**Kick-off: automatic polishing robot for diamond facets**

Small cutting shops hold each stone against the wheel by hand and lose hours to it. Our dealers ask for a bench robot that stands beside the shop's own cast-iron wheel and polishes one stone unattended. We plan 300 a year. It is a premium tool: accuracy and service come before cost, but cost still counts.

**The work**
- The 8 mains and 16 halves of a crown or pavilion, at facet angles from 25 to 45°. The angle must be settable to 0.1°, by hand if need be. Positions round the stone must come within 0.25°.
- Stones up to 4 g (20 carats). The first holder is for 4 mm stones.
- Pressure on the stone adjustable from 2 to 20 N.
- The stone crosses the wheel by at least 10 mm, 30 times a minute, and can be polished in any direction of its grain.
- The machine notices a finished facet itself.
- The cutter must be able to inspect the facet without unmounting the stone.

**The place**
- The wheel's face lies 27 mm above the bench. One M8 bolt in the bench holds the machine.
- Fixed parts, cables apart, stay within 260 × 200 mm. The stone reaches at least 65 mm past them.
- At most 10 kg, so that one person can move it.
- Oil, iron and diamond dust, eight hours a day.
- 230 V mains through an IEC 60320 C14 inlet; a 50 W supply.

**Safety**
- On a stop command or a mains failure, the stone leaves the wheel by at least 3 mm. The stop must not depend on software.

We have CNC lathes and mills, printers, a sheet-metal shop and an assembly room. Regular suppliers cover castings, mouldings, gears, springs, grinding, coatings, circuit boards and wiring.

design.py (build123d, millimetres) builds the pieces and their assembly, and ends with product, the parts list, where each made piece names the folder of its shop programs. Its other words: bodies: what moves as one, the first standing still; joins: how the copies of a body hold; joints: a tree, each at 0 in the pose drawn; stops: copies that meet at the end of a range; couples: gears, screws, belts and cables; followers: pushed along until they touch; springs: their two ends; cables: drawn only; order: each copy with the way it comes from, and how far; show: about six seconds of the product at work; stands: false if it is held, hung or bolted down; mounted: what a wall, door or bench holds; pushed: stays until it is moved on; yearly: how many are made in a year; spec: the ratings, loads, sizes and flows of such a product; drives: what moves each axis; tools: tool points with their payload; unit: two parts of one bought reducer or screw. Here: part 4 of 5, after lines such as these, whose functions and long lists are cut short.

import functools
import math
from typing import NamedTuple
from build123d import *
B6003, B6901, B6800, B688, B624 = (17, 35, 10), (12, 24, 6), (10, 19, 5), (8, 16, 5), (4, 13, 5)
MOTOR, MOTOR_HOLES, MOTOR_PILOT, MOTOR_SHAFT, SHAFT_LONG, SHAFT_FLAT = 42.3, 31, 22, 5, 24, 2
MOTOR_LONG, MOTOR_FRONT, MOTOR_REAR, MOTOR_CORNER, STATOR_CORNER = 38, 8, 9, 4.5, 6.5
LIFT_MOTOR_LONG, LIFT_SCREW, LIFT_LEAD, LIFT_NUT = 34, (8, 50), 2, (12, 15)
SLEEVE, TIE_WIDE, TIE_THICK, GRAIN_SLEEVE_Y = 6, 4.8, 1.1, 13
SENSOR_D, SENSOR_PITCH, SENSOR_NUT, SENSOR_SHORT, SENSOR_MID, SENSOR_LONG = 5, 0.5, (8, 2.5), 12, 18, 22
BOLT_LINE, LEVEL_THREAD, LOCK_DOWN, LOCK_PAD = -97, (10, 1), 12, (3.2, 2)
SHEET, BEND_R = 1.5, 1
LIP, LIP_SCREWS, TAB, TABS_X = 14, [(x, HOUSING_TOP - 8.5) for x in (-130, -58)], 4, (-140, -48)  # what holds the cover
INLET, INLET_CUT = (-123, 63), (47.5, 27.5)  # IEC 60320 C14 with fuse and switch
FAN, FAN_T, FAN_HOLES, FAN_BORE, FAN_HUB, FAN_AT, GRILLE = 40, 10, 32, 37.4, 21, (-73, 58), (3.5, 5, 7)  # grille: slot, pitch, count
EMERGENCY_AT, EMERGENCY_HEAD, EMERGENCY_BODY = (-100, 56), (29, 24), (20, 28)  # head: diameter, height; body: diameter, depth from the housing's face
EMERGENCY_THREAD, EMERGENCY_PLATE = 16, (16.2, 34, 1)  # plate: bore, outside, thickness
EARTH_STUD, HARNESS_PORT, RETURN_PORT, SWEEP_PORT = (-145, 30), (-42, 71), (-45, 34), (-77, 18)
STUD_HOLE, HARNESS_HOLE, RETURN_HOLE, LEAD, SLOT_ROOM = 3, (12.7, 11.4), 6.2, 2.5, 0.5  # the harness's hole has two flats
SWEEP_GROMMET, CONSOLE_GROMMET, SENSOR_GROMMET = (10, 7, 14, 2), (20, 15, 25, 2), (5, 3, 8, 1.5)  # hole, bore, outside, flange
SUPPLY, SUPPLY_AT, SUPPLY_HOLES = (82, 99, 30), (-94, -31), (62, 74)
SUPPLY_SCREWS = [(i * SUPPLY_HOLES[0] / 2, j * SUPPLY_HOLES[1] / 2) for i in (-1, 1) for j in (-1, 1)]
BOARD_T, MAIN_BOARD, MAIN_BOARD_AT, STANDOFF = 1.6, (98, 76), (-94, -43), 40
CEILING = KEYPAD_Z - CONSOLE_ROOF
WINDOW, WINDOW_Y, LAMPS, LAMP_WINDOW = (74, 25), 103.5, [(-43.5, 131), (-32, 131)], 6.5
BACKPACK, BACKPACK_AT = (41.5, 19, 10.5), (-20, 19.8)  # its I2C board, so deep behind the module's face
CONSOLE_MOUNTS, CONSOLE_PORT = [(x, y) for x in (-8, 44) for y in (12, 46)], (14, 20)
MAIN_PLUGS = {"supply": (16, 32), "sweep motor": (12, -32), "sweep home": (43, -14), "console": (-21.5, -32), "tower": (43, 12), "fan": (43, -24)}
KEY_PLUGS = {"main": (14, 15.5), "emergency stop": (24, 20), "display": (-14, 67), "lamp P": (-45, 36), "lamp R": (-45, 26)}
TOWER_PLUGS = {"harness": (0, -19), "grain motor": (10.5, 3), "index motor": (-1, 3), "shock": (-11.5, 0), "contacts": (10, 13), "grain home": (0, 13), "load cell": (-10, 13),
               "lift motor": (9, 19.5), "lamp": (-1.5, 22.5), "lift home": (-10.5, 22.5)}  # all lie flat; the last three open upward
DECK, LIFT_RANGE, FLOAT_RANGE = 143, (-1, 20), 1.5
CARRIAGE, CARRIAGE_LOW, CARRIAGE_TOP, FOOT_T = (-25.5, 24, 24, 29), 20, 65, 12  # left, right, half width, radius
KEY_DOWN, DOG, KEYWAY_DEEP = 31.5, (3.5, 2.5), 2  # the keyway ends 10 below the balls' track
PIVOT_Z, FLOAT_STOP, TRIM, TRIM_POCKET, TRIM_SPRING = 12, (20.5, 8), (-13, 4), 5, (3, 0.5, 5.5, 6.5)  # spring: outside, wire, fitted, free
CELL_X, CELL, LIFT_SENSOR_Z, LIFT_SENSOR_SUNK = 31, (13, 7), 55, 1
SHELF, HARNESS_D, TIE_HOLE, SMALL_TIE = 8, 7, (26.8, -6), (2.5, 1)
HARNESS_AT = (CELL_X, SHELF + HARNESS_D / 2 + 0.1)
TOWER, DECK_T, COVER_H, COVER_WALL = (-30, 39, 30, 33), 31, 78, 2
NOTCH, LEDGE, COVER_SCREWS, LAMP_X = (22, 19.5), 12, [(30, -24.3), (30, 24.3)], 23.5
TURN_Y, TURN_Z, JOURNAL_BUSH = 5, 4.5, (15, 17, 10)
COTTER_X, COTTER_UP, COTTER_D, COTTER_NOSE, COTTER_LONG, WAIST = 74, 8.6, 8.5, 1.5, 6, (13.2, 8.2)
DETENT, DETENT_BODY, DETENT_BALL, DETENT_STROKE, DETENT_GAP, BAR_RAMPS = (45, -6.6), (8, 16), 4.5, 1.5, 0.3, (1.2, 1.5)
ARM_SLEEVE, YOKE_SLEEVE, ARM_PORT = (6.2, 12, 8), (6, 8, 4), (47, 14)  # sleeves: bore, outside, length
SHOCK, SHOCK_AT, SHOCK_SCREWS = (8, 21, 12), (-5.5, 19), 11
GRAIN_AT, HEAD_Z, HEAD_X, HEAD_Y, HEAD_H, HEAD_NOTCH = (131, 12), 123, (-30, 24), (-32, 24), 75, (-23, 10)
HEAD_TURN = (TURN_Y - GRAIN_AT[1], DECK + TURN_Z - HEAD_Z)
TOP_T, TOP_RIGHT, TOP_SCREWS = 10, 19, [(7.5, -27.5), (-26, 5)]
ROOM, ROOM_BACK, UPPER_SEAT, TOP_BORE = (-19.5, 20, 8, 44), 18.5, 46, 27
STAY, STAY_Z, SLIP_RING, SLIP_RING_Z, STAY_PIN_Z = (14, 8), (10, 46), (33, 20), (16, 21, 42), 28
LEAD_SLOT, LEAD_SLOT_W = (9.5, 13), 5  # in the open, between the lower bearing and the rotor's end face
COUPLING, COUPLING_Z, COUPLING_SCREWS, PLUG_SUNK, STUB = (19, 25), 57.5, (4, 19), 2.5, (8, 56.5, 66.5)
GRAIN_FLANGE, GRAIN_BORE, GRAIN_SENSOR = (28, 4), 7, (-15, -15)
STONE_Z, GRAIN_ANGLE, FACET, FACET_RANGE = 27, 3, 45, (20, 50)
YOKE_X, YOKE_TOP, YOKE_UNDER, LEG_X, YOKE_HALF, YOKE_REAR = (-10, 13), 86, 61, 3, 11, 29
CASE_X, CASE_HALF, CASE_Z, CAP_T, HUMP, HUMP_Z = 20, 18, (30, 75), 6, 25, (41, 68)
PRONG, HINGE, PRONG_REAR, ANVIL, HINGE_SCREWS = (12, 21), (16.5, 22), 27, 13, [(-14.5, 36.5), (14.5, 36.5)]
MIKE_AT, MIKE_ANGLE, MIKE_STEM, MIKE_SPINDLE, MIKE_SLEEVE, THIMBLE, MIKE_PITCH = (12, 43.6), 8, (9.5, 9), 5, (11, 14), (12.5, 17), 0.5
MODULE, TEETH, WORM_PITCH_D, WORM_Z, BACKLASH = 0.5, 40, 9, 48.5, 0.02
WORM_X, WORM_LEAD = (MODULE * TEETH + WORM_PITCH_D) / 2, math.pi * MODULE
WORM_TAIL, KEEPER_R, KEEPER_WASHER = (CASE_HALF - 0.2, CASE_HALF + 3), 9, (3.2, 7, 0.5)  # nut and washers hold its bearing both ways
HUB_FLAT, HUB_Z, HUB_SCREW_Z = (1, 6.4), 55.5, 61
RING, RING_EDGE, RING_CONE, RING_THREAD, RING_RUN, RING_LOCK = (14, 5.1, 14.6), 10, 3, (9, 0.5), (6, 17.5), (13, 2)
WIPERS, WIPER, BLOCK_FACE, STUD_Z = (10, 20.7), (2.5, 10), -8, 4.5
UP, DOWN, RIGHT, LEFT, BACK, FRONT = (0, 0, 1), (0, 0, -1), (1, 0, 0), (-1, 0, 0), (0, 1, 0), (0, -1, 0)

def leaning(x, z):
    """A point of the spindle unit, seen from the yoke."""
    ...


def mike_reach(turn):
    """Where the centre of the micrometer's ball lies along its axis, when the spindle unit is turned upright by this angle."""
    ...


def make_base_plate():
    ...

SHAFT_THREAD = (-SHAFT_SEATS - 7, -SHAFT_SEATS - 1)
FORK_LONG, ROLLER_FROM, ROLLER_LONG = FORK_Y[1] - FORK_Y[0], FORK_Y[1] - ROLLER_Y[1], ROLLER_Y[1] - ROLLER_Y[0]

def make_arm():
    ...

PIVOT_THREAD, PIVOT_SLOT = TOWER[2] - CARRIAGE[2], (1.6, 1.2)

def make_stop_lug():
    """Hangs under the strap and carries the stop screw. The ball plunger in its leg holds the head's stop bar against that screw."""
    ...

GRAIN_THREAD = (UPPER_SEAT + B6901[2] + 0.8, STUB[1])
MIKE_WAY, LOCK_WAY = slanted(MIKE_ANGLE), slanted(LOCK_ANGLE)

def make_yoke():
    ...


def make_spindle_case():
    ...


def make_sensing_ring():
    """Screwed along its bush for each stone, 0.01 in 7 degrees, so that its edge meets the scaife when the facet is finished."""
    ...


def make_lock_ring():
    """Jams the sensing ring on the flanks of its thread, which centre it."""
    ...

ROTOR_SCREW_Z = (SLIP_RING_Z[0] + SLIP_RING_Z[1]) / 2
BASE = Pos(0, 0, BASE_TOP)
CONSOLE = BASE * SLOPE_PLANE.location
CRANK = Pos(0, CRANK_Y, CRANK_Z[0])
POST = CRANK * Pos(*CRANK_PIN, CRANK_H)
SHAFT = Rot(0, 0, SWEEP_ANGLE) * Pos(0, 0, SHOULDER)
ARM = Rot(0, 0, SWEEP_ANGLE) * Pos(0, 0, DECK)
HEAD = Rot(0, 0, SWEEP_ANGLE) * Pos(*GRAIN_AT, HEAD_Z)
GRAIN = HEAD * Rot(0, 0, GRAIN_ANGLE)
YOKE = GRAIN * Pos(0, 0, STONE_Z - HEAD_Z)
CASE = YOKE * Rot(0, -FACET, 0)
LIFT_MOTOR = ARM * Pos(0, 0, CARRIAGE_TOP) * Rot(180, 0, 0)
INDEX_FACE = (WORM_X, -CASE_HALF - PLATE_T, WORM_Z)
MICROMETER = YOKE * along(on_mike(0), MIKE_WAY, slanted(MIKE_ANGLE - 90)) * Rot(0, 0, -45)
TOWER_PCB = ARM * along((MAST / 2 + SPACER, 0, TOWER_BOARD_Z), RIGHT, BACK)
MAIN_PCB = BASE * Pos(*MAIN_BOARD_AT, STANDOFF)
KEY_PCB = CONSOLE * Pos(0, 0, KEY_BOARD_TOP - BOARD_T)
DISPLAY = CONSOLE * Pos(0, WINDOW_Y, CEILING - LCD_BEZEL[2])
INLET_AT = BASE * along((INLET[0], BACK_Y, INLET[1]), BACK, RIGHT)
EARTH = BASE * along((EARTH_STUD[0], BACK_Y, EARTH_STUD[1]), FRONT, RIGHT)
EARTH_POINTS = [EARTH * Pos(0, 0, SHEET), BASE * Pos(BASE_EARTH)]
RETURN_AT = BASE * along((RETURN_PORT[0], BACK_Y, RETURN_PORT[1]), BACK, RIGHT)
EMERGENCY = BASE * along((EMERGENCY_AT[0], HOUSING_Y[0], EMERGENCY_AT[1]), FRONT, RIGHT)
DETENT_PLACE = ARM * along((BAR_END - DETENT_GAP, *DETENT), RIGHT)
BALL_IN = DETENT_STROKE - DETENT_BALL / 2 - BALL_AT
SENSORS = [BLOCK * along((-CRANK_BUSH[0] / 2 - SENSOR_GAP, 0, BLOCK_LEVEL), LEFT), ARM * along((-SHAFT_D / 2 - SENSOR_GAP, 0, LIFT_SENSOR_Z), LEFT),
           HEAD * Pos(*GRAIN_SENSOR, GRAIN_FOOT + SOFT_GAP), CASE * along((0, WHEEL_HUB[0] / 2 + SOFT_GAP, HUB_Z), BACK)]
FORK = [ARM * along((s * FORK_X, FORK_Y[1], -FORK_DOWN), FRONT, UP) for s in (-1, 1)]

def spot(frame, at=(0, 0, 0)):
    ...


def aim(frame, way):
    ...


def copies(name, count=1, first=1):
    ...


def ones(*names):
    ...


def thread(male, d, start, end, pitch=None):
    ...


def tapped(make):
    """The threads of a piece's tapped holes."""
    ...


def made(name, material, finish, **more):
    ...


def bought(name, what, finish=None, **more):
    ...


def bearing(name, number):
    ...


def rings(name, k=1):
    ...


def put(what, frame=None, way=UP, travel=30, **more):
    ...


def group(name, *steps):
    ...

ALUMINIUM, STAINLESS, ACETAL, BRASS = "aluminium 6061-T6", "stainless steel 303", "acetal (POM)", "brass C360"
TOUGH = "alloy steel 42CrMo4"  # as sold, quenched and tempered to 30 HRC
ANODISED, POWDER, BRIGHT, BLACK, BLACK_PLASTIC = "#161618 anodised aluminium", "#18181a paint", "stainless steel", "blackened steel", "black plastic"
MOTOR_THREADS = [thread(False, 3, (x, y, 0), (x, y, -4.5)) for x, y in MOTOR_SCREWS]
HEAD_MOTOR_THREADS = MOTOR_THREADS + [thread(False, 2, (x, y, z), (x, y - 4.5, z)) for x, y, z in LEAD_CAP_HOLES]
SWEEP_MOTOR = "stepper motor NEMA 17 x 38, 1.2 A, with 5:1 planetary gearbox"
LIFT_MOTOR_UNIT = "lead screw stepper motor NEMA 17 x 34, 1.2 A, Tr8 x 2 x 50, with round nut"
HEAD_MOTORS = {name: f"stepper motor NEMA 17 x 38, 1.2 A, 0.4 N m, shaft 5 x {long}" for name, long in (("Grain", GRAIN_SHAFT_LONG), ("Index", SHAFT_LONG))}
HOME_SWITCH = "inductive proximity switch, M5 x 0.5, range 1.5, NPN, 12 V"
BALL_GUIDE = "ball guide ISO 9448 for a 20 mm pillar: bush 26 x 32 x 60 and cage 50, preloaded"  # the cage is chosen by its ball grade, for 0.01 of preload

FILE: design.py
BALL_PLUNGER = "ball plunger M8 x 16, slot, steel, 15 to 30 N"
FAN_UNIT = "axial fan 40 x 40 x 10, 24 V, 11 m3/h"
FILTER_UNIT = "filter for a 40 mm fan: plastic frame, snap-on cap and foam mat"
EMERGENCY_UNIT = "latching emergency stop button, 16 mm hole, head 29, turn to release, 1 break contact, with yellow plate"
SLIP_RING_UNIT = "through-bore slip ring 12 x 33, 10 ways, 2 A"
MICROMETER_HEAD = "micrometer head 0-13 mm, plain stem 9.5, ball tip"
DISPLAY_UNIT = "LCD module 2004, 5 V, with I2C backpack"
RETURN_SOCKET = "4 mm socket, slim, hole 6.2 mm, 10 A, 30 V"

PIECES = {}
for name in ("Console case", "Sweep block", "Block cover", "Crank flange", "Carriage", "Carriage foot", "Tower cover", "Stop strap", "Head housing", "Top plate",
             "Slip ring stay", "Lead cap", "Spindle cap", "Motor plate", "Face plate", "Console back"):
    PIECES |= made(name, ALUMINIUM, ANODISED)
for name, make in (("Base plate", make_base_plate), ("Arm", make_arm), ("Stop lug", make_stop_lug), ("Yoke", make_yoke), ("Spindle case", make_spindle_case)):
    PIECES |= made(name, ALUMINIUM, ANODISED, threads=tapped(make))
PIECES["Base plate"]["inside"] = "aluminium"
for name in ("Column", "Post sleeve", "Trunnion", "Hinge plate", "Spindle"):
    PIECES |= made(name, STAINLESS, BRIGHT)
for name in ("Crank pin", "Fork pin"):
    PIECES |= made(name, TOUGH, "nickel")
for name in ("Housing cover", "Left side", "Right side", "Back panel"):
    PIECES |= made(name, "steel DC01", POWDER)
for name in ("Main board", "Key board", "Tower board"):
    PIECES |= made(name, "FR4", "green plastic")
for name, make in (("Sensing ring", make_sensing_ring), ("Lock ring", make_lock_ring)):
    PIECES |= made(name, BRASS, "brass", threads=tapped(make))
for name in ("Fork roller", "Draw knob"):
    PIECES |= made(name, ACETAL, BLACK_PLASTIC)
# The two insulators lie on the hot pot: their bar is the glass-filled grade, GF30, and the pot's is bonded with a heat-cured epoxy.
for name, material in (("Contact block", "phenolic laminate"), ("Pot insulator", "PEEK"), ("Ring insulator", "PEEK")):
    PIECES |= made(name, material, "#3a2416 plastic")
for name in ("Lock pad", "Cotter", "Pot"):
    PIECES |= made(name, BRASS, "brass")
PIECES["Ring insulator"]["threads"] = [thread(True, RING_THREAD[0], *[(0, 0, z) for z in RING_RUN], RING_THREAD[1])]
for name in ("Load spring", "Trim spring", "Angle spring"):
    PIECES |= made(name, "spring steel", "steel")
for entry in (
        made("Levelling screw", STAINLESS, BRIGHT, threads=[thread(True, LEVEL_THREAD[0], (0, 0, 0), (0, 0, 28.5), LEVEL_THREAD[1])]),
        made("Lock screw", TOUGH, "nickel", threads=[thread(True, 4, (0, 0, 0), (0, 0, 9))]),
        made("Pivot pin", TOUGH, "nickel", threads=[thread(True, 6, (0, 0, 0), (0, 0, PIVOT_THREAD))]),
        made("Stop screw", TOUGH, "nickel", threads=[thread(True, 4, (0, 0, 0), (0, 0, 24.5))]),
        made("Facet lock", TOUGH, "nickel", threads=[thread(True, 5, (0, 0, 0), (0, 0, 13.5))]),
        made("Sweep shaft", "hardened shaft steel", "steel", threads=[thread(True, 17, *[(0, 0, z) for z in SHAFT_THREAD], 1)]),  # from bar that is sold ground to h6
        made("Grain shaft", STAINLESS, BRIGHT, threads=[thread(True, 12, *[(0, 0, z) for z in GRAIN_THREAD], 1)]),
        made("Crank", TOUGH, BLACK), made("Stop bar", TOUGH, BLACK), made("Post cap", "steel C45", BLACK),
        made("Worm", TOUGH, "steel", threads=[thread(True, 4, *[(0, 0, z) for z in WORM_TAIL])]),
        made("Worm wheel", "phosphor bronze", "bronze"),
        made("Keypad overlay", "PET", "#2a2a2d plastic"),
        made("Display pane", "acrylic", "clear"),
        bought("Sweep motor", SWEEP_MOTOR, POWDER, material="steel", grams=430, threads=MOTOR_THREADS),
        bought("Sweep motor shaft", SWEEP_MOTOR, "steel", material="steel", grams=8),
        bought("Lift motor", LIFT_MOTOR_UNIT, POWDER, material="steel", grams=220, threads=MOTOR_THREADS),
        bought("Lift screw", LIFT_MOTOR_UNIT, "steel", material="steel", grams=22),
        bought("Lift nut", LIFT_MOTOR_UNIT, "brass", material="brass", grams=8),
        *[bought(f"{name} motor", unit, POWDER, material="steel", grams=265, threads=HEAD_MOTOR_THREADS) for name, unit in HEAD_MOTORS.items()],
        *[bought(f"{name} motor shaft", unit, "steel", material="steel", grams=5) for name, unit in HEAD_MOTORS.items()],
        *[bought(f"{name} motor tie", "cable tie 4.8 x 200", BLACK_PLASTIC, material="PA6", grams=1, flexible=True) for name in ("Grain", "Index")],
        *[bought(f"{name} tie", "cable tie 2.5 x 100", BLACK_PLASTIC, material="PA6", grams=0.2, flexible=True) for name in ("Harness", "Sweep cable", "Grain cable")],
        *[bought(f"{name} home switch", f"{HOME_SWITCH}, {long} long", BRIGHT, material="stainless steel", grams=long / 8, threads=[thread(True, SENSOR_D, (0, 0, 0), (0, 0, long), SENSOR_PITCH)])
          for name, long in (("Sweep", SENSOR_MID), ("Lift", SENSOR_SHORT), ("Grain", SENSOR_LONG), ("Index", SENSOR_SHORT))],
        bought("Switch nut", "ISO4035 M5x0.5"),
        bearing("Column bearing", 6003), bearing("Post bearing", 688), bearing("Pivot bearing", 624), bearing("Grain bearing", 6901), bearing("Spindle bearing", 6800), bearing("Worm bearing", 624),
        bought("Guide bush", BALL_GUIDE, "steel", material="steel", grams=129), bought("Ball cage", BALL_GUIDE, "brass", material="brass", grams=55),
        bought("Detent body", BALL_PLUNGER, BLACK, material="mild steel", grams=4.79, threads=[thread(True, DETENT_BODY[0], (0, 0, -DETENT_BODY[1]), (0, 0, 0))]),
        bought("Detent ball", BALL_PLUNGER, "steel", material="hardened steel", grams=0.372),
        bought("Fan frame", FAN_UNIT, BLACK_PLASTIC, material="PBT-GF30", grams=9.9), bought("Fan rotor", FAN_UNIT, "dark grey plastic", material="PBT-GF30", grams=6.8),
        bought("Filter frame", FILTER_UNIT, BLACK_PLASTIC, material="PA6", grams=0.8), bought("Filter cap", FILTER_UNIT, BLACK_PLASTIC, material="PA6", grams=4),
        bought("Emergency stop", EMERGENCY_UNIT, "#a00d14 plastic", material="PA6", grams=12, threads=[thread(True, EMERGENCY_THREAD, (0, 0, -10), (0, 0, 0), 1)]),
        bought("Emergency stop plate", EMERGENCY_UNIT, "#e8b800 plastic", material="PA6", grams=0.8),
        bought("Emergency stop contact", EMERGENCY_UNIT, BLACK_PLASTIC, material="PA6", grams=8, threads=[thread(False, EMERGENCY_THREAD, (0, 0, -SHEET - 8), (0, 0, -SHEET), 1)]),
        bought("Crank bush", "wrapped PTFE-lined plain bush 16 x 18 x 10", "bronze", material="bronze", grams=4),
        bought("Trunnion bush", "wrapped PTFE-lined plain bush 15 x 17 x 10", "bronze", material="bronze", grams=4),
        bought("Sweep shaft nut", "lock nut KM3, M17 x 1", "steel", material="steel", grams=13, threads=[thread(False, 17, (0, 0, 0), (0, 0, 5), 1)]),
        bought("Grain shaft nut", "lock nut KM1, M12 x 1", "steel", material="steel", grams=7, threads=[thread(False, 12, (0, 0, 0), (0, 0, 4), 1)]),
        bought("Coupling", "beam coupling 19 x 25, bores 5 and 8", "aluminium", material="aluminium", grams=15,
               threads=[thread(False, 4, (0, COUPLING[0] / 2, z), (0, 2, z)) for z in COUPLING_SCREWS]),
        bought("Slip ring stator", SLIP_RING_UNIT, BLACK_PLASTIC, material="PA6", grams=25),
        bought("Slip ring rotor", SLIP_RING_UNIT, "aluminium", material="aluminium", grams=12, threads=[thread(False, 3, (0, -SLIP_RING[1] / 2, ROTOR_SCREW_Z), (0, -6, ROTOR_SCREW_Z))]),
        bought("Micrometer sleeve", MICROMETER_HEAD, BLACK, material="steel", grams=16, threads=[thread(False, MIKE_SPINDLE, (0, 0, 0), (0, 0, MIKE_SLEEVE[1] + 12), MIKE_PITCH)]),
        bought("Micrometer spindle", MICROMETER_HEAD, BLACK, material="steel", grams=14, threads=[thread(True, MIKE_SPINDLE, (0, 0, 0), (0, 0, MIKE_SLEEVE[1] + 14), MIKE_PITCH)]),
        bought("Wave washer", "bearing preload wave washer 15.6 x 18.6, free height 1.5", "steel", material="spring steel", grams=0.2),
        bought("Cotter disc spring", "3 disc springs 8 x 3.2 x 0.5, stacked alternately, 460 N", BLACK, material="spring steel", grams=0.5),
        bought("Cell disc springs", "5 disc springs DIN 2093 A, 8 x 4.2 x 0.4, stacked alternately, 210 N", BLACK, material="spring steel", grams=0.55),
        bought("Load cell", "button load cell 13 mm, 500 N, full bridge 5 V", BRIGHT, material="stainless steel", grams=6),
        bought("Shock sensor", "piezo vibration pickup", BLACK_PLASTIC, material="PA6", grams=5),
        bought("Wiper", "spring-loaded contact pin, press-in for a 2.5 mm hole, 2 A", "gold", material="brass", grams=0.4),
        bought("Power supply", "enclosed power supply 230 V to 24 V, 50 W, 99 x 82 x 30", "zinc steel", material="steel", grams=230,
               threads=[thread(False, 3, (x, y, 0), (x, y, 4)) for x, y in SUPPLY_SCREWS]),
        bought("Mains inlet", "IEC C14 inlet with fuse T1A and switch, snap-in, 250 V", BLACK_PLASTIC, material="PA6", grams=25),
        bought("Earth stud", "STUD M3x10"), bought("Earth nut", "ISO4032 M3"),
        bought("Earth tag", "ring terminal M3", "tin", material="copper", grams=0.5),
        *[bought(name, "toothed lock washer DIN 6798 A 3.2", "zinc steel", material="spring steel", grams=0.06) for name in ("Toothed washer", "Lip washer")],
        bought("Display", DISPLAY_UNIT, BLACK_PLASTIC, material="FR4", grams=45),
        bought("Display glass", DISPLAY_UNIT, "#7f9c84 plastic", material="glass", grams=30),
        bought("Contact lamp", "LED 3 mm low dome, green, 10 mA", "green plastic", material="PC", grams=0.1),
        bought("Tower lamp", "LED 10 mm, red, 20 mA", "#a00d14 plastic", material="PC", grams=1),
        *[bought(f"{name} grommet", f"rubber grommet {hole} x {bore}, for a 1.5 mm panel", "black rubber", material="rubber", grams=0.5, flexible=True)
          for name, (hole, bore, *_) in (("Sweep", SWEEP_GROMMET), ("Sensor", SENSOR_GROMMET), ("Console", CONSOLE_GROMMET))],
        *[bought(f"{name} grommet", "rubber cable sleeve {} x {} x {}".format(*size), "black rubber", material="rubber", grams=0.3) for name, size in (("Arm", ARM_SLEEVE), ("Yoke", YOKE_SLEEVE))],
        bought("Harness bush", "strain relief bushing, hole 12.7 x 11.4, round cord 7.2", BLACK_PLASTIC, material="PA6", grams=1.6),
        bought("Return socket", RETURN_SOCKET, BLACK_PLASTIC, material="PA6", grams=0.24, threads=[thread(True, 6, (0, 0, -12), (0, 0, 0), 0.75)]),
        bought("Return contact", RETURN_SOCKET, "nickel", material="brass", grams=0.95),
        bought("Return socket nut", RETURN_SOCKET, "nickel", material="brass", grams=0.46, threads=[thread(False, 6, (0, 0, -3.9), (0, 0, -2.1), 0.75)]),
        bought("Standoff", "hexagon standoff M3 x 40, male and female", "brass", material="brass", grams=8,
               threads=[thread(True, 3, (0, 0, 0), (0, 0, -6)), thread(False, 3, (0, 0, STANDOFF), (0, 0, STANDOFF - 8))]),
        bought("Board spacer", "nylon spacer 3.2 x 6 x 3", "white plastic", material="PA6", grams=0.1),
        bought("Board pad", "self-adhesive nylon board rest 5 x 2.8", "white plastic", material="PA6", grams=0.1),
        bought("Key screw", "self-locking dog point set screw ISO 4028 M5 x 8, with nylon patch", BLACK, material="steel", grams=0.8, threads=[thread(True, 5, (0, 0, 0), (0, 0, DOG[1] - 8))]),
        bought("Housing nut", "CLINCH M3"), bought("Console nut", "CLINCH M3"), bought("Lip nut", "CLINCH M3"), bought("Fan nut", "ISO4032 M3"), bought("Lock nut", "ISO4032 M4", BLACK), bought("Fork clip", "DIN6799 4"),
        bought("Cell screw nut", "ISO10511 M4"), bought("Cell washer", "ISO7089 M4"), bought("Worm nut", "ISO4035 M4", BLACK), bought("Keeper washer", "ISO7089 M3", BLACK),
        bought("Pot key", "ISO2338 2.5x4"), bought("Spring post nut", "ISO4035 M3", BLACK),
        bought("Hinge pin", "ground steel pin 4 x 45, in size steps of 0.005, matched to the hinge plate for 0.01 of play", "steel", material="steel", grams=4.4), bought("Stop pin", "hardened dowel pin ISO 8734 3 x 10", "steel", material="steel", grams=0.55), bought("Motor plate dowel", "ISO2338 3x8", BLACK),
        # The stone is cemented in the pot; each size of stone has its own pot, and only the one for 4 mm is drawn
        bought("Stone", "diamond, 4 mm, blocked", "clear", material="glass", grams=0.1, prop=True)):
    PIECES |= entry
# Feet, fixed set screws, pivot pins, detent, trim and post screws, worm nut and both KM nuts go in with medium thread locker, which isn't listed as a join
for size, finish, names in (
        ("ISO4762 M2x8", BRIGHT, ["Lead cap screw"]), ("ISO4762 M2.5x6", BLACK, ["Display screw"]), ("ISO4762 M2.5x8", BLACK, ["Shock sensor screw"]),
        ("ISO4762 M2.5x20", BRIGHT, ["Contact block screw"]), ("ISO4762 M3x5", BRIGHT, ["Stop lock"]), ("ISO4762 M3x8", BLACK, ["Flange screw", "Motor plate screw", "Earth screw"]),
        ("ISO4762 M3x10", BLACK, ["Supply screw", "Strap screw", "Yoke screw", "Spindle cap screw"]), ("ISO4762 M3x12", BLACK, ["Housing screw", "Trunnion screw", "Top plate screw"]),
        ("ISO4762 M3x14", BLACK, ["Grain motor screw", "Spring post"]), ("ISO4762 M3x16", BLACK, ["Foot screw", "Stop bar screw", "Hinge plate screw"]), ("ISO4762 M3x20", BLACK, ["Cotter screw"]),
        ("ISO4762 M3x35", BRIGHT, ["Sweep motor screw"]), ("ISO4762 M3x40", BLACK, ["Lift motor screw"]), ("ISO4762 M3x60", BRIGHT, ["Draw screw"]),
        ("ISO4762 M3x6", BLACK, ["Trim screw"]), ("ISO4762 M4x50", BLACK, ["Post screw"]), ("ISO4762 M4x10", BLACK, ["Block screw"]),
        ("ISO4762 M4x20", BLACK, ["Column screw"]), ("ISO4762 M4x20", BRIGHT, ["Cover screw"]),
        ("ISO7380 M2.5x12", BLACK, ["Block cover screw"]), ("ISO7380 M3x6", BLACK, ["Main board screw", "Console screw", "Key board screw", "Lip screw", "Block side screw"]),
        ("ISO7380 M3x5", BLACK, ["Keeper screw"]), ("ISO7380 M3x16", BLACK, ["Fan screw"]),
        ("ISO7380 M3x8", BLACK, ["Back screw", "Face screw", "Stay screw"]), ("ISO7380 M3x10", BLACK, ["Tower board screw"]), ("ISO10642 M3x8", BLACK, ["Index motor screw"]),
        ("ISO4026 M2x2", BLACK, ["Knob keeper"]), ("ISO4026 M3x3", BLACK, ["Worm set screw", "Crank set screw"]), ("ISO4026 M3x4", BLACK, ["Slip ring set screw", "Wheel set screw"]), ("ISO4026 M3x12", BLACK, ["Micrometer set screw"]),
        ("ISO4026 M4x4", BLACK, ["Grease plug"]), ("ISO4026 M4x6", BLACK, ["Coupling set screw"]),
        ("ISO4026 M4x8", BLACK, ["Float stop"]), ("ISO4017 M4x20", BLACK, ["Cell screw"]),
        ("ISO7380 M4x4", BLACK, ["Worm plug", "Coupling plug"]), ("ISO4026 M6x25", BLACK, ["Rear foot"]), ("ISO7380 M6x12", BLACK, ["Corner foot"])):
    for name in names:
        PIECES |= bought(name, size, finish)

# Feet, levelling, stop, cell and trim screws, sensing ring and facet lock are set by hand, and stand locked in the body that carries them
BODIES = {
    "frame": ["Base plate-1"],
    "crank": [*ones("Crank", "Crank pin", "Crank set screw", "Sweep motor shaft", "Post cap", "Post screw"), *copies("Post bearing inner", 2)],
    "post": ["Post sleeve-1", *copies("Post bearing outer", 2)],
    "sweep shaft": [*ones("Sweep shaft", "Sweep shaft nut", "Lift nut"), *copies("Column bearing inner", 2)],
    "carriage": [*ones("Carriage", "Carriage foot", "Guide bush", "Ball cage", "Key screw", "Lift motor", "Lift home switch", "Load cell", "Tower board", "Board pad", "Trim spring", "Load spring", "Harness tie"), "Switch nut-2", *copies("Foot screw", 4),
                 *copies("Fork pin", 2), *copies("Fork clip", 2), *copies("Lift motor screw", 4), *copies("Board spacer", 2), *copies("Tower board screw", 2), *copies("Pivot bearing outer", 2)],
    "lift screw": ["Lift screw-1"],
    "left roller": ["Fork roller-1"],
    "right roller": ["Fork roller-2"],
    "arm": [*ones("Arm", "Cell screw", "Cell disc springs", "Cell washer", "Cell screw nut", "Float stop", "Trim screw", "Shock sensor", "Tower cover", "Tower lamp", "Stop strap", "Stop lug", "Stop screw", "Stop lock",
                  "Detent body", "Arm grommet", "Grain cable tie", "Cotter", "Cotter disc spring", "Cotter screw", "Grease plug"), *copies("Pivot pin", 2), *copies("Pivot bearing inner", 2), *copies("Shock sensor screw", 2),
            *copies("Cover screw", 2), *copies("Strap screw", 3), *copies("Trunnion bush", 2)],
    "detent ball": ["Detent ball-1"],
    "head": [*ones("Head housing", "Trunnion", "Stop pin", "Face plate", "Slip ring stay", "Stop bar", "Top plate", "Grain motor", "Lead cap", "Grain motor tie", "Slip ring stator",
                   "Grain home switch", "Coupling plug"), "Switch nut-3", *copies("Trunnion screw", 4), *copies("Face screw", 4), *copies("Stay screw", 2), *copies("Stop bar screw", 2), *copies("Top plate screw", 2),
             *copies("Grain motor screw", 4), *copies("Lead cap screw", 2), *copies("Grain bearing outer", 2)],
    "yoke": [*ones("Yoke", "Yoke grommet", "Grain shaft", "Grain shaft nut", "Grain motor shaft", "Coupling", "Slip ring rotor", "Slip ring set screw", "Hinge pin", "Micrometer sleeve",
                   "Micrometer set screw", "Facet lock", "Spring post", "Spring post nut", "Angle spring"), *copies("Coupling set screw", 2), *copies("Yoke screw", 4), *copies("Grain bearing inner", 2)],
    "thimble": ["Micrometer spindle-1"],
    "spindle case": [*ones("Spindle case", "Spindle cap", "Hinge plate", "Contact block", "Contact block screw", "Motor plate", "Motor plate dowel", "Index motor", "Index motor tie",
                           "Worm bearing outer", "Index home switch", "Wave washer", "Worm plug"), "Switch nut-4", "Spring post-2", "Spring post nut-2", "Lead cap-2", *copies("Lead cap screw", 2, 3), *copies("Spindle cap screw", 4),
                     *copies("Hinge plate screw", 2), *copies("Wiper", 2), *copies("Motor plate screw", 2), *copies("Index motor screw", 4), *copies("Spindle bearing outer", 2),
                     *copies("Keeper washer", 2), *copies("Keeper screw", 2)],
    "worm": ones("Worm", "Worm set screw", "Worm nut", "Index motor shaft", "Worm bearing inner"),
    "spindle": [*ones("Spindle", "Worm wheel", "Wheel set screw", "Pot insulator", "Pot", "Pot key", "Ring insulator", "Sensing ring", "Lock ring", "Knob keeper", "Draw knob", "Draw screw", "Stone"), *copies("Spindle bearing inner", 2)],
}

JOINS = [[a, b, how] for how, pairs in {
    "weld": [("Left side-1", "Back panel-1"), ("Right side-1", "Back panel-1")],
    "snap": [("Mains inlet-1", "Back panel-1"), ("Harness bush-1", "Back panel-1"), ("Console grommet-1", "Housing cover-1"), ("Sweep grommet-1", "Right side-1"),
             ("Sensor grommet-1", "Right side-1"), ("Filter cap-1", "Filter frame-1"), *zip(copies("Fork clip", 2), copies("Fork pin", 2))],
    "glue": [*[(part, "Console case-1") for part in ["Keypad overlay-1", "Display pane-1", *copies("Contact lamp", 2)]], ("Tower lamp-1", "Tower cover-1"),
             ("Load cell-1", "Carriage foot-1"), ("Board pad-1", "Lift motor-1"), ("Spindle bearing outer-1", "Spindle case-1"), ("Arm grommet-1", "Arm-1"), ("Pot insulator-1", "Spindle-1"),
             *[(ring_, "Crank pin-1") for ring_ in copies("Post bearing inner", 2)], *zip(copies("Pivot bearing inner", 2), copies("Pivot pin", 2))],
    "tie": [("Grain motor tie-1", "Grain motor-1"), ("Index motor tie-1", "Index motor-1"), ("Harness tie-1", "Carriage foot-1")],
    # Bearings and bushes are drawn at their nominal sizes, and gain their interference from their own and their seats' tolerances.
    # The inner rings under the two KM nuts are only a push fit, so that the nuts can preload them
    "press": [*zip(copies("Housing nut", 4), ["Left side-1"] * 2 + ["Right side-1"] * 2), *[(nut, "Console back-1") for nut in copies("Console nut", 4)],
              *[(part, "Back panel-1") for part in ["Earth stud-1", *copies("Lip nut", 2)]],
              *[(f"{name} {side}-{k}", seat_) for name, outer, inner in (("Column bearing", "Column-1", "Sweep shaft-1"), ("Grain bearing", "Head housing-1", "Grain shaft-1"))
                for side, seat_ in (("outer", outer), ("inner", inner)) for k in (1, 2)],
              *[(ring_, "Post sleeve-1") for ring_ in copies("Post bearing outer", 2)], *[(ring_, "Carriage-1") for ring_ in copies("Pivot bearing outer", 2)],
              *[(ring_, "Spindle-1") for ring_ in copies("Spindle bearing inner", 2)], ("Spindle bearing outer-2", "Spindle cap-1"),
              ("Worm bearing outer-1", "Spindle case-1"), ("Crank bush-1", "Crank flange-1"), ("Lift nut-1", "Sweep shaft-1"),
              *[(pin, "Carriage foot-1") for pin in copies("Fork pin", 2)], *[(bush, "Arm-1") for bush in copies("Trunnion bush", 2)],
              ("Stop pin-1", "Trunnion-1"), ("Hinge pin-1", "Yoke-1"), ("Motor plate dowel-1", "Spindle case-1"), *[(pin, "Contact block-1") for pin in copies("Wiper", 2)],
              ("Ring insulator-1", "Pot-1"), ("Pot key-1", "Pot-1"), ("Draw knob-1", "Draw screw-1")],
}.items() for a, b in pairs]

MIKE_TURNS = [(mike_reach(FACET - facet) - mike_reach(0)) / MIKE_PITCH * 360 for facet in FACET_RANGE]


def hinge(name, on_body, moves, frame, at, axis, **more):
    return {"name": name, "type": "hinge", "on": on_body, "moves": moves, "at": spot(frame, at), "axis": aim(frame, axis), **more}


ORIGIN = (0, 0, 0)
JOINTS = [
    hinge("sweep crank", "frame", "crank", CRANK, ORIGIN, UP),
    hinge("post", "crank", "post", POST, ORIGIN, UP),
    hinge("sweep", "frame", "sweep shaft", SHAFT, ORIGIN, UP),
    {"name": "lift", "type": "slide", "on": "sweep shaft", "moves": "carriage", "at": spot(ARM), "axis": list(UP), "range": list(LIFT_RANGE)},
    hinge("lift screw", "carriage", "lift screw", LIFT_MOTOR, ORIGIN, DOWN),
    *[hinge(f"{side} roller", "carriage", f"{side} roller", pin, (0, 0, ROLLER_FROM + ROLLER_LONG / 2), UP) for side, pin in zip(("left", "right"), FORK)],
    hinge("float", "carriage", "arm", ARM, (0, 0, PIVOT_Z), FRONT, range=[0, FLOAT_RANGE], holds_by="load"),
    hinge("turnover", "arm", "head", ARM, (COTTER_X, TURN_Y, TURN_Z), LEFT, range=[0, 180], holds_by=["Cotter-1", "Trunnion-1"]),
    {"name": "detent", "type": "slide", "on": "arm", "moves": "detent ball", "at": spot(DETENT_PLACE), "axis": aim(DETENT_PLACE, DOWN), "range": [round(end - BALL_IN, 2) for end in (0, DETENT_STROKE)]},
    hinge("grain", "head", "yoke", GRAIN, (0, 0, UPPER_SEAT / 2), UP),
    {"name": "micrometer", "type": "screw", "on": "yoke", "moves": "thimble", "at": spot(MICROMETER), "axis": aim(MICROMETER, UP), "pitch": MIKE_PITCH,
     "range": [round(turns) for turns in sorted(MIKE_TURNS)]},
    hinge("facet", "yoke", "spindle case", CASE, (HINGE[0], 0, HINGE[1]), BACK, range=[FACET - FACET_RANGE[1], FACET - FACET_RANGE[0]], holds_by=["Facet lock-1", "Hinge plate-1"]),
    hinge("worm", "spindle case", "worm", CASE, (WORM_X, 0, WORM_Z), BACK),
    hinge("index", "spindle case", "spindle", CASE, (0, 0, WORM_Z), UP),
]

WORLD = Pos()
ORDER = [
    group("spindle", put("Spindle-1"), put("Worm wheel-1", CASE, UP, 45), put("Wheel set screw-1", CASE, BACK, 10), put(rings("Spindle bearing", 1), CASE, DOWN, 25),
          put(rings("Spindle bearing", 2), CASE, UP, 15)),
    group("index drive", put(["Index motor-1", "Index motor shaft-1"]), put("Index motor tie-1", in_place="tied"), put("Motor plate-1", CASE, BACK), put(copies("Index motor screw", 4), CASE, BACK),
          put("Lead cap-2", YOKE, UP), put(copies("Lead cap screw", 2, 3), YOKE, UP)),
    group("wipers", put("Contact block-1"), put(copies("Wiper", 2), CASE, FRONT, 20)),
    group("holder", put("Pot-1"), put("Pot key-1", CASE, UP, 20), put("Ring insulator-1", CASE, DOWN, 20), put("Stone-1", CASE, DOWN, 10), put("Lock ring-1", CASE, DOWN, 20), put("Sensing ring-1", CASE, DOWN, 15)),
    group("draw knob", put("Draw knob-1"), put("Draw screw-1", CASE, UP, 70)),
    group("spindle unit", put("Spindle case-1"), put(rings("Worm bearing"), CASE, BACK, 10), put(copies("Keeper washer", 2), CASE, BACK, 10), put(copies("Keeper screw", 2), CASE, BACK, 10),
          put("Wave washer-1", CASE, UP, 50), put("@spindle", CASE, UP, 60), put("Spindle cap-1", CASE, UP, 20),
          put(copies("Spindle cap screw", 4), CASE, UP), put("Pot insulator-1", CASE, DOWN, 20),
          put("Worm-1", CASE, FRONT, 40, lead=WORM_LEAD, at=spot(CASE, INDEX_FACE)), put("Worm nut-1", CASE, BACK, 10), put("Motor plate dowel-1", CASE, FRONT, 10),
          put("@index drive", CASE, FRONT), put(copies("Motor plate screw", 2), CASE, FRONT, 15), put("Worm set screw-1", CASE, RIGHT, 15),
          put("Worm plug-1", CASE, RIGHT, 10), put(["Index home switch-1", "Spring post nut-2"], CASE, BACK, 15), put(["Switch nut-4", "Spring post-2"], CASE, BACK, 15), put("Hinge plate-1", CASE, RIGHT), put(copies("Hinge plate screw", 2), CASE, RIGHT, 20),
          put("@wipers", CASE, DOWN), put("Contact block screw-1", CASE, BACK, 25), put("@holder", CASE, DOWN, 45), put("@draw knob", CASE, UP, 65), put("Knob keeper-1", CASE, BACK, 10)),
    group("yoke", put("Yoke-1"), put("Yoke grommet-1", YOKE, UP, 10), put("Grain shaft-1", YOKE, UP, 10), put(copies("Yoke screw", 4), YOKE, UP, 15), put(["Micrometer sleeve-1", "Micrometer spindle-1"], MICROMETER, UP, 35),
          put(["Micrometer set screw-1", "Spring post nut-1"], YOKE, BACK, 20), put("Spring post-1", YOKE, BACK, 15), put("@spindle unit", YOKE, LEFT, 50), put("Hinge pin-1", YOKE, BACK, 50), put("Facet lock-1", YOKE, LOCK_WAY, 25),
          put("Angle spring-1", YOKE, BACK, 15)),
    group("coupling", put("Coupling-1"), put(copies("Coupling set screw", 2), GRAIN, BACK, 10)),
    group("grain drive", put(["Grain motor-1", "Grain motor shaft-1"]), put("@coupling", HEAD, DOWN), put("Top plate-1", HEAD, DOWN), put(copies("Grain motor screw", 4), HEAD, DOWN, 20),
          put("Lead cap-1", HEAD, BACK), put(copies("Lead cap screw", 2), HEAD, BACK)),
    group("face plate", put("Face plate-1"), put("Slip ring stay-1", HEAD, BACK), put(copies("Stay screw", 2), HEAD, FRONT)),
    group("head", put("Head housing-1"), put([*rings("Grain bearing", 1), "Grain home switch-1"], HEAD, DOWN), put("Switch nut-3", HEAD, DOWN, 15), put(rings("Grain bearing", 2), HEAD, UP, 45), put("Trunnion-1", HEAD, LEFT, 10),
          put([*copies("Trunnion screw", 4), "Stop pin-1"], HEAD, LEFT, 20), put(["Slip ring stator-1", "Slip ring rotor-1"], HEAD, FRONT, 55), put("@yoke", HEAD, DOWN, 75),
          put("Grain shaft nut-1", HEAD, UP, 40), put("Slip ring set screw-1", GRAIN, FRONT, 35), put("@grain drive", HEAD, UP), put(copies("Top plate screw", 2), HEAD, UP, 15),
          put("Coupling plug-1", HEAD, BACK, 10), put("Grain motor tie-1", in_place="tied"),
          put("@face plate", HEAD, FRONT, 20), put(copies("Face screw", 4), HEAD, FRONT, 15), put("Stop bar-1", HEAD, BACK, 10), put(copies("Stop bar screw", 2), HEAD, BACK, 20)),
    group("sweep shaft", put("Sweep shaft-1"), put("Lift nut-1", WORLD, UP, 20)),
    group("crank", put("Crank flange-1"), put("Crank bush-1", WORLD, DOWN, 15), put("Crank-1", WORLD, UP)),
    group("post", put("Post sleeve-1"), put(rings("Post bearing", 1), WORLD, DOWN, 10), put(rings("Post bearing", 2), WORLD, UP, 10), put("Crank pin-1", WORLD, DOWN, 45)),

    # The shaft goes in before the foot: the preloaded cage starts half out of the bush, and rolls in with it.
    group("carriage", put("Carriage-1"), put(["Guide bush-1", "Ball cage-1"], ARM, DOWN, 55), put(["Lift motor-1", "Lift screw-1"], ARM, UP, 55), put(copies("Lift motor screw", 4), ARM, DOWN, 75),
          put("@sweep shaft", ARM, DOWN, 100), put("Carriage foot-1", ARM, DOWN, 120), put(copies("Foot screw", 4), ARM, DOWN, 45), put(copies("Fork pin", 2), ARM, FRONT, 20), put(copies("Fork roller", 2), ARM, FRONT, 25),
          put(copies("Fork clip", 2), ARM, DOWN, 10), put(["Load cell-1", "Load spring-1"], ARM, UP, 10), put(rings("Pivot bearing", 1), ARM, FRONT, 10), put(rings("Pivot bearing", 2), ARM, BACK, 10),
          put("Key screw-1", ARM, BACK, 15), put(["Lift home switch-1", "Trim spring-1"], ARM, LEFT, 15), put("Switch nut-2", ARM, LEFT, 10)),
    group("column", put("Column-1"), put(rings("Column bearing", 1), WORLD, DOWN), put(rings("Column bearing", 2), WORLD, UP, 40),
          put("Sweep block-1", WORLD, FRONT, 15), put(copies("Block screw", 2), WORLD, FRONT, 65), put(["Sweep motor-1", "Sweep motor shaft-1"], WORLD, DOWN, 40), put(copies("Sweep motor screw", 4), WORLD, UP, 45),
          put("@crank", WORLD, UP, 25), put(copies("Flange screw", 4), WORLD, UP, 15), put("Crank set screw-1", WORLD, FRONT, 25), put("Sweep home switch-1", WORLD, LEFT, 25), put("Switch nut-1", WORLD, LEFT, 10),
          put("Block cover-1", WORLD, FRONT, 10), put(copies("Block cover screw", 2), WORLD, LEFT, 15), put([*copies("Block cover screw", 2, 3), *copies("Block side screw", 2)], WORLD, RIGHT, 15),
          put("@carriage", WORLD, UP, 105), put("Sweep shaft nut-1", WORLD, DOWN, 20)),
    group("console back", put("Console back-1"), put(copies("Console nut", 4), CONSOLE, UP, 10)),
    group("console", put("Console case-1"), put(copies("Contact lamp", 2), CONSOLE, DOWN), put("Key board-1", CONSOLE, DOWN), put(copies("Key board screw", 4), CONSOLE, DOWN),
          put(["Display-1", "Display glass-1"], CONSOLE, DOWN), put(copies("Display screw", 3), CONSOLE, DOWN), put("@console back", CONSOLE, DOWN, 10), put(copies("Back screw", 4), CONSOLE, DOWN, 15),
          put("Display pane-1", CONSOLE, UP, 10), put("Keypad overlay-1", CONSOLE, UP, 10)),
    group("cover", put("Housing cover-1"), put("Console grommet-1", CONSOLE, UP, 10), put("@console", CONSOLE, UP, 10), put(copies("Console screw", 4), CONSOLE, DOWN, 110),
          put(["Emergency stop-1", "Emergency stop plate-1"], WORLD, FRONT, 20), put("Emergency stop contact-1", WORLD, BACK, 35)),
    group("left side", put("Left side-1"), put(copies("Housing nut", 2), WORLD, UP, 10)),
    group("right side", put("Right side-1"), put(copies("Housing nut", 2, 3), WORLD, UP, 10)),
    group("housing", put("Back panel-1"), put("Earth stud-1", WORLD, BACK, 15), put(copies("Lip nut", 2), WORLD, FRONT, 10), put("@left side", WORLD, LEFT, 20), put("@right side", WORLD, RIGHT, 20),
          *[put(part, WORLD, FRONT, 15) for part in ones("Toothed washer", "Earth tag", "Earth nut")], put(["Mains inlet-1", "Harness bush-1"], WORLD, BACK, 40),
          put(["Return socket-1", "Return contact-1"], WORLD, BACK, 25), put("Return socket nut-1", WORLD, FRONT, 25),
          put(["Fan frame-1", "Fan rotor-1"], WORLD, FRONT, 15), put("Filter frame-1", WORLD, BACK, 10), put(copies("Fan screw", 2), WORLD, BACK, 20), put(copies("Fan nut", 2), WORLD, FRONT, 10),
          put("Filter cap-1", WORLD, BACK, 15),
          put(["Sweep grommet-1", "Sensor grommet-1"], WORLD, RIGHT, 10), put("Sweep cable tie-1", in_place="tied")),
    group("cell screw", put("Cell screw-1"), put("Cell disc springs-1", ARM, UP, 25), put("Cell washer-1", ARM, UP, 25)),
    group("arm", put("Arm-1"), put("Trunnion bush-1", ARM, RIGHT, 40), put("Trunnion bush-2", ARM, RIGHT, 15), put("Grease plug-1", ARM, FRONT, 10), put("Shock sensor-1", ARM, LEFT, 10),
          put(copies("Shock sensor screw", 2), ARM, LEFT, 15), put("@cell screw", ARM, DOWN, 35), put("Cell screw nut-1", ARM, UP, 15), put("Arm grommet-1", ARM, BACK, 10), put("Grain cable tie-1", in_place="tied")),
    group("stop", put("Stop strap-1"), put("Stop lug-1", ARM, DOWN, 10), put("Strap screw-3", ARM, UP, 15), put("Stop screw-1", ARM, UP, 25), put("Stop lock-1", ARM, LEFT, 15)),
    group("tower cover", put("Tower cover-1"), put("Tower lamp-1", ARM, DOWN, 95)),
    put("Base plate-1"), put(["Levelling screw-1", "Rear foot-1"], WORLD, UP, 35), put("Corner foot-1", WORLD, DOWN, 20), put("Lock pad-1", WORLD, FRONT, 15), put("Lock nut-1", WORLD, FRONT, 10),
    put("Lock screw-1", WORLD, FRONT, 20), *[put(part, WORLD, UP, 15) for part in ("Toothed washer-2", "Earth tag-2", "Earth screw-1")],
    put("Power supply-1", WORLD, UP, 10), put(copies("Supply screw", 4), WORLD, DOWN), put("@housing", WORLD, UP, 40), put(copies("Housing screw", 4), WORLD, DOWN, 35),
    put(copies("Standoff", 4), WORLD, UP, 60), put("Main board-1", WORLD, UP, 60), put(copies("Main board screw", 4), WORLD, UP, 10),
    put("@column", WORLD, UP, 100), put(copies("Column screw", 4), WORLD, DOWN, 35),
    put("@arm", ARM, UP, 110), put("Pivot pin-2", ARM, BACK, 15), put("Pivot pin-1", ARM, FRONT, 15), put("Float stop-1", ARM, FRONT, 10),
    put("@post", WORLD, UP, 50), put("Post cap-1", WORLD, UP, 10), put("Post screw-1", WORLD, UP, 55),
    put("Trim screw-1", ARM, LEFT, 10), put([*copies("Board spacer", 2), "Board pad-1"], ARM, RIGHT, 10), put("Tower board-1", path=[aim(ARM, (2.5, 0, 0)), [0, 0, 70]]), put(copies("Tower board screw", 2), ARM, RIGHT, 15), put("Harness tie-1", in_place="tied"),
    put("@head", ARM, RIGHT, 45), put("Cotter-1", ARM, FRONT, 15), put("Cotter disc spring-1", ARM, FRONT, 10), put("Cotter screw-1", ARM, FRONT, 30),
    put("@stop", ARM, UP, 45), put(copies("Strap screw", 2), ARM, UP, 15), put(["Detent body-1", "Detent ball-1"], ARM, LEFT, 18), put("@tower cover", ARM, UP, 80), put(copies("Cover screw", 2), ARM, UP, 25),
    put("@cover", path=[[0, 0, TAB + 1], [-15, 0, 0], [0, 0, 45], [-125, 0, 0]]), put(copies("Lip washer", 2), WORLD, BACK, 10), put(copies("Lip screw", 2), WORLD, BACK, 10),
]


def cable(d, finish, *legs):
    """A cable by its corners, which are rounded. A leg is a body, a frame, and corners in that frame; without a body the cable hangs free there."""
    corners = [(body, (frame * Pos(at)).position) for body, frame, *points in legs for at in points]
    runs = [b - a for (_, a), (_, b) in zip(corners, corners[1:])]
    bends = [0, *[math.tan(math.radians(u.get_angle(v)) / 2) for u, v in zip(runs, runs[1:])], 0]
    room = [run.length / (a + b) if a + b else math.inf for run, a, b in zip(runs, bends, bends[1:])]
    marks = [(*corners[0], runs[0])]
    for k in range(1, len(runs)):
        body, corner = corners[k]
        reach = bends[k] * min(room[k - 1], room[k], 6 * d)
        marks += [(body, corner - runs[k - 1].normalized() * reach, runs[k - 1]), (body, corner + runs[k].normalized() * reach, runs[k])]
    marks.append((*corners[-1], runs[-1]))
    marks = [mark for mark, after in zip(marks, [*marks[1:], None]) if not after or (after[1] - mark[1]).length > 0.3]
    return {"d": d, "finish": finish, "through": [[body, [round(v, 2) for v in at], [round(v, 4) for v in way.normalized()]] for body, at, way in marks if body]}


def pair(d, finish, apart, *legs):
    """Two single wires, the second so far beside the first."""
    return [cable(d, finish, *legs), cable(d, BLACK_PLASTIC, *[(body, Pos(apart) * frame, *points) for body, frame, *points in legs])]


def plug(plugs, name, z, dx=0, dy=0):
    return plugs[name][0] + dx, plugs[name][1] + dy, z


def terminal(k, z=0):
    """Over the supply's terminals: L, N, earth, minus, plus."""
    return SUPPLY_AT[0] - 22 + 10 * k, SUPPLY_AT[1] + SUPPLY[1] / 2 - 8, 19 + z


def flat_plug(name, *way):
    """A lead's way out of a socket that lies on the tower board: along the board, and then over the sockets below."""
    x, y = TOWER_PLUGS[name]
    return "carriage", TOWER_PCB, (x, y - 4, BOARD_T + 2.5), (x, y - 9, BOARD_T + 2.5), (x, y - 15, OVER_PLUGS), *[(across_, down, OVER_PLUGS) for across_, down in way]


def through_trunnion(y, z):
    return ("arm", ARM, (48, TURN_Y + y, TURN_Z + z)), ("head", HEAD, (-24, HEAD_TURN[0] + y, HEAD_TURN[1] + z))


JACKET, SLEEVE_X, SLEEVE_Z = "black rubber", leaning(WORM_X, WORM_Z)[0], leaning(WORM_X, WORM_Z)[1] + MOTOR / 2 + SLEEVE / 2 + 0.2
GRAIN_SLEEVE, CORE, OVER_PLUGS = (-MOTOR / 2 - SLEEVE / 2 - 0.2, GRAIN_SLEEVE_Y), 1.15, BOARD_T + 7.3
MOTOR_TOP, ROTOR_FACE, LEADS_OUT = HEAD_H + TOP_T + MOTOR_LONG, (SLIP_RING[1] + B6901[0]) / 4, YOKE_TOP - 10

# Rails. Mains, 230 V: the inlet's fuse and switch lie in the live core. Both cores have insulated receptacles and a second sleeve, and drop to the supply behind the main board's edge.
# Earth goes to the back panel's stud, and on to the supply, the base plate and the 24 V minus; the cover has it through its toothed washers.
# 24 V, 2.1 A, from the supply to the main board: four A4988 drivers with heat sinks at 1.2 A a phase, about 0.4 A each from the rail, and the fan, 0.05 A, which blows over them and out by the vents.
# If the mains fail, three drivers sleep, and a bank of 0.66 F at 12 V feeds the rail: its 15 J last 1.1 s, and a lift of 7 mm at 10 mm/s clears the float by 3.6.
# 12 V, 0.15 A, from the main board's regulator: that bank, four home switches, and the pot and ring contacts, whose current comes back from the scaife by the return socket.
# 5 V, 0.3 A, from its converter: processor, display, keys, load cell, the shock sensor's amplifier and lamps.
# Sweep motor: driver A1, by the thick cable round the block. Sweep home switch: its own lead through the housing's side.
# Grain, index and lift motors: drivers A2 to A4, by the 24-core harness to the tower board. From there run the lift motor's lead, the grain motor's sleeve, which hangs in a loop
# behind the arm for the turnover, and nine cores through trunnion and slip ring for the index motor, the index home switch and both wipers.
# The cores in the trunnion are loose and fine-stranded, and lie straight at half turnover; each of their three plugs passes its bore.
# The rotor's leads get their in-line plug, in the yoke's window, after they are threaded; plugs aren't drawn
# Lift and grain home switches, shock sensor and tower lamp: leads to the tower board, which also reads the load cell. Keys, display and contact lamps: the console cable.
# There are no brakes or encoders. The emergency stop's break contact and the red key each have a core of their own in the console cable, and set a latch: the stone is lifted,
# and 1.8 s later all four drivers are cut, processor or not, until the button is out and START is pressed. Under the button's body the main board carries no part higher than 4.
CABLES = [
    *[cable(3, colour, ("frame", INLET_AT, (14, y, -28), (x, y, -28)), ("frame", BASE, (INLET[0] + x, 1, 40), terminal(k, 12), terminal(k))) for colour, k, x, y in (("brown plastic", 0, 5, -4), ("blue plastic", 1, 22, 4))],
    cable(2, "green plastic", ("frame", INLET_AT, (-11.5, 0, -28), (-11.5, 22, -27)), ("frame", EARTH, (23, 4, 12), (23, 0, 3.7), (12, 0, 3.7))),
    cable(2, "green plastic", ("frame", EARTH, (12, -1.5, 3.7), (49, 6, 5)), ("frame", BASE, terminal(2, 14), terminal(2))),
    cable(2, "green plastic", ("frame", EARTH, (12, -1.8, 2.3), (46, -6, 5)), ("frame", EARTH_POINTS[1], (26, 0, 1.9), (12, 0, 1.9))),
    cable(1.5, "green plastic", ("frame", BASE, *[(terminal(k)[0], terminal(k)[1] - 3, terminal(k, z)[2]) for k, z in ((2, 0), (2, 8), (3, 8), (3, 0))])),
    cable(1.5, BLACK_PLASTIC, ("frame", RETURN_AT, (-1.25, 0, -17), (-39, 0, -16)), ("frame", BASE, (terminal(3)[0] + 2, terminal(3)[1] + 2.5, terminal(3)[2]))),
    *[cable(2, colour, ("frame", BASE, terminal(k), terminal(k, 38)), ("frame", MAIN_PCB, plug(MAIN_PLUGS, "supply", 17, dx), plug(MAIN_PLUGS, "supply", BOARD_T, dx)))
      for colour, k, dx in ((BLACK_PLASTIC, 3, -2), ("red plastic", 4, 2))],
    cable(LEAD, JACKET, ("frame", MAIN_PCB, plug(MAIN_PLUGS, "fan", BOARD_T), plug(MAIN_PLUGS, "fan", 16), (59, -14, 14), (59, 42, 6)),
          ("frame", BASE, (FAN_AT[0] + 24, 13, FAN_AT[1] - 8), (FAN_AT[0] + FAN / 2 + 0.5, 19, FAN_AT[1] - 8))),
    cable(3, JACKET, ("frame", MAIN_PCB, plug(MAIN_PLUGS, "sweep motor", BOARD_T), plug(MAIN_PLUGS, "sweep motor", 24)),
          ("frame", BASE, (-39, -72, 64), (-39, -56, 26), (-45, -66, 19), (-44, *SWEEP_PORT), (-38, *SWEEP_PORT))),
    cable(SLEEVE, JACKET, ("frame", BASE, (-38, *SWEEP_PORT), (-10, *SWEEP_PORT)), ("frame", WORLD, (17, -78, 52), (41, -56, 64), (42, -25, 71.5), (MOTOR / 2 - 1, -26, 71.5))),
    cable(LEAD, JACKET, ("frame", MAIN_PCB, plug(MAIN_PLUGS, "sweep home", BOARD_T), plug(MAIN_PLUGS, "sweep home", 36.5)), ("frame", SENSORS[0], (0, 0, SENSOR_MID + 13), (0, 0, SENSOR_MID))),
    # A service loop of 200 lets the cover stand beside the housing
    cable(4.5, JACKET, ("frame", MAIN_PCB, plug(MAIN_PLUGS, "console", BOARD_T), plug(MAIN_PLUGS, "console", 22), (-54, -24, 24), (-54, 26, 30), (-16, 26, 32)),
          ("frame", CONSOLE, (CONSOLE_PORT[0], CONSOLE_PORT[1] + 2, -13), (*CONSOLE_PORT, 4)), ("frame", KEY_PCB, plug(KEY_PLUGS, "main", 0))),
    cable(LEAD, JACKET, ("frame", EMERGENCY, (0, 0, -EMERGENCY_BODY[1]), (0, 0, -46), (0, 16, -46)), ("frame", CONSOLE, (18.5, 20, -8), (18.5, 20, 4)),
          ("frame", KEY_PCB, plug(KEY_PLUGS, "emergency stop", 0))),
    cable(LEAD, "grey plastic", ("frame", KEY_PCB, plug(KEY_PLUGS, "display", 0), plug(KEY_PLUGS, "display", -10, dy=2)),
          ("frame", DISPLAY, (-49, -2, -7), (-49, BACKPACK_AT[1], -7), (BACKPACK_AT[0] - BACKPACK[0] / 2, BACKPACK_AT[1], -7))),
    *[wire for name, (x, y), side in zip(("lamp P", "lamp R"), LAMPS, (-55, -52.5)) for wire in pair(
        1, "red plastic", (1.2, 0, 0), ("frame", KEY_PCB, plug(KEY_PLUGS, name, 0, dx=-1), plug(KEY_PLUGS, name, -9, dx=-1)),
        ("frame", CONSOLE, (side, 60, 6), (side, 112, 16.5), (side, 127, 16.5), (x - 2, y - 2, 16.5), (x - 0.6, y - 1.3, CEILING - 2.4)))],
    cable(HARNESS_D, JACKET, ("frame", MAIN_PCB, plug(MAIN_PLUGS, "tower", BOARD_T), plug(MAIN_PLUGS, "tower", HARNESS_PORT[1] - STANDOFF)),
          ("frame", BASE, (HARNESS_PORT[0], 8, HARNESS_PORT[1]), (HARNESS_PORT[0], 33, HARNESS_PORT[1]), (HARNESS_PORT[0], 62, HARNESS_PORT[1]), (-8, 80, 66)),
          ("carriage", ARM, (28, 66, -34), *[(*HARNESS_AT, z) for z in (-32, -8.5, 1)], (30.5, 13.5, 14), (29, 12.5, 27)), ("carriage", TOWER_PCB, plug(TOWER_PLUGS, "harness", BOARD_T + 3, dx=7, dy=-11))),
    cable(LEAD, JACKET, ("carriage", TOWER_PCB, plug(TOWER_PLUGS, "lift motor", BOARD_T + 2.5, dy=6), plug(TOWER_PLUGS, "lift motor", BOARD_T + 2.5, dy=13.5)),
          ("carriage", ARM, (13, 9, 104), (3, 9, CARRIAGE_TOP + LIFT_MOTOR_LONG + 1))),
    cable(LEAD, JACKET, ("carriage", TOWER_PCB, plug(TOWER_PLUGS, "lift home", BOARD_T + 2.5, dy=3), plug(TOWER_PLUGS, "lift home", BOARD_T + 2.5, dy=10.5)),
          ("carriage", ARM, (-25.5, -5, 104), (-25.5, -3, LIFT_SENSOR_Z + 6)), ("carriage", SENSORS[1], (0, 0, SENSOR_SHORT + 1))),
    cable(LEAD, JACKET, flat_plug("load cell", (-8, -28)), ("carriage", ARM, (25.7, -7, 34), (25.7, -6, 12), (CELL_X - 4.5, -4, CELL[1] - 1))),
    cable(LEAD, JACKET, flat_plug("shock", (-12, -28)),  # a screened pair
          ("arm", ARM, (25.7, -15, 35), (25.7, -17, 24), (17, -23, 24), (-17, -23, 24), (-24, -15, 23), (-23.5, SHOCK_AT[0], SHOCK_AT[1] + 3), (TOWER[0], SHOCK_AT[0], SHOCK_AT[1] + 3))),
    # The lamp's loop behind the lift motor lets the cover come off
    *pair(1, "red plastic", (0, 1.2, 0), ("carriage", TOWER_PCB, plug(TOWER_PLUGS, "lamp", BOARD_T + 2, dx=-0.6, dy=3), plug(TOWER_PLUGS, "lamp", BOARD_T + 2, dx=-0.6, dy=7.5)),
          ("carriage", ARM, (-2, 0, 101), (-6, 23.5, 101), (-6, 23.5, 42), (6, 23.5, 42)), ("arm", ARM, (6, 23.5, 102), (10, 2, 102.5), (LAMP_X, -0.6, DECK_T + COVER_H - COVER_WALL - 3))),
    cable(LEAD, JACKET, flat_plug("grain motor", (9, -30)), ("arm", ARM, (35, 7.5, 30), (35, 7.5, ARM_PORT[1] + 2), (ARM_PORT[0], 9, ARM_PORT[1]), (ARM_PORT[0], 20, ARM_PORT[1]))),
    cable(SLEEVE, JACKET, ("arm", ARM, (ARM_PORT[0], 20, ARM_PORT[1]), (ARM_PORT[0], 56, ARM_PORT[1]), (56, 62, -24), (94, 58, -28)), (None, ARM, (105, 61, 0)),
          ("head", HEAD, (-29, 19, 70), (*GRAIN_SLEEVE, HEAD_H + TOP_T + 7), (*GRAIN_SLEEVE, MOTOR_TOP - 7))),
    *[cable(1.2, colour, ("head", HEAD, (GRAIN_SLEEVE[0] + dx, GRAIN_SLEEVE[1], MOTOR_TOP - 7), (GRAIN_SLEEVE[0] + dx, GRAIN_SLEEVE[1], MOTOR_TOP - 2), (-21 + dx, 24, MOTOR_TOP - 4),
                          (-13, 24, MOTOR_TOP - 23 + dx), (dx, 24, MOTOR_TOP - 23 + dx), (dx, 24, MOTOR_TOP - 14), (dx, MOTOR / 2, MOTOR_TOP - 8)))
      for colour, dx in (("#62c0a0 plastic", -1.9), ("#a8708e plastic", -0.6), ("red plastic", 0.6), (BLACK_PLASTIC, 1.9))],
    *[cable(LEAD, JACKET, flat_plug(name, (y_board, -28)), ("arm", ARM, (x, 6.5, 30), (x, 6.8, TURN_Z + z + 3)), *through_trunnion(y, z), ("head", HEAD, (-15.5, HEAD_TURN[0] + y, HEAD_TURN[1] + z)))
      for name, y_board, x, y, z in (("index motor", 3, 32, -0.5, 2.5), ("contacts", 6, 29, 2, -0.5))],
    cable(LEAD, JACKET, flat_plug("grain home", (0, -28)), ("arm", ARM, (26, 6, 30), (26.5, 8, 12), (40, 8, 2)), *through_trunnion(-2, -1.5),
          ("head", HEAD, (-16.5, -11, HEAD_TURN[1] - 2), (*GRAIN_SENSOR, 17.3)), ("head", SENSORS[2], (0, 0, SENSOR_LONG))),
    # The slip ring's nine leads: out of the rotor's end face, through the slot and down the shaft, with which they turn
    *[cable(1, "grey plastic", ("yoke", GRAIN, (i * CORE, ROTOR_FACE + j * CORE, SLIP_RING_Z[0]),
                                *[(i * CORE, y + j * CORE, sum(LEAD_SLOT) / 2 - j * CORE) for y in (ROTOR_FACE, 0)]), ("yoke", YOKE, (i * CORE, j * CORE, LEADS_OUT)))
      for i in (-1, 0, 1) for j in (-1, 0, 1)],
    cable(LEAD, JACKET, ("yoke", YOKE, (-0.4, 0, LEADS_OUT), (-0.4, 0, 70), (-14, 0, 70)), ("spindle case", YOKE, (SLEEVE_X, -3, SLEEVE_Z), (SLEEVE_X, -14, SLEEVE_Z))),
    cable(SLEEVE, JACKET, ("spindle case", YOKE, (SLEEVE_X, -14, SLEEVE_Z), (SLEEVE_X, INDEX_FACE[1] - MOTOR_LONG + 9, SLEEVE_Z))),
    cable(LEAD, JACKET, ("yoke", YOKE, (0.9, 2, LEADS_OUT), (0.9, 2.6, 72.5), (-15, 2.6, 75)), ("spindle case", CASE, (20, 34, 60), (0, 34, HUB_Z)), ("spindle case", SENSORS[3], (0, 0, SENSOR_SHORT))),
    *[cable(1, BLACK_PLASTIC, ("yoke", YOKE, (-1.2, y - 1.5, LEADS_OUT), (-1.2, y - 1.5, 72), (-13, -3, 66), (-13, -14, 64), (-y, -16, 57), (-y, -24, 26)), ("spindle case", CASE, (0, -27, z), (0, -CASE_HALF - 2, z)))
      for y, z in zip((-2, -0.8), WIPERS)],
]

product = {
    "name": "Diamond polishing robot",
    "yearly": 300,
    "pieces": PIECES,
    "bodies": BODIES,
    "joins": JOINS,
    "joints": JOINTS,
    "stops": [{"joint": "lift", "at": end, "between": ["Key screw-1", "Sweep shaft-1"]} for end in LIFT_RANGE] + [
        {"joint": "float", "at": 0, "between": ["Cell screw-1", "Load cell-1"]}, {"joint": "float", "at": FLOAT_RANGE, "between": ["Float stop-1", "Carriage-1"]},
        {"joint": "turnover", "at": 0, "between": ["Stop bar-1", "Stop screw-1"]}, {"joint": "turnover", "at": 180, "between": ["Stop pin-1", "Arm-1"]}],
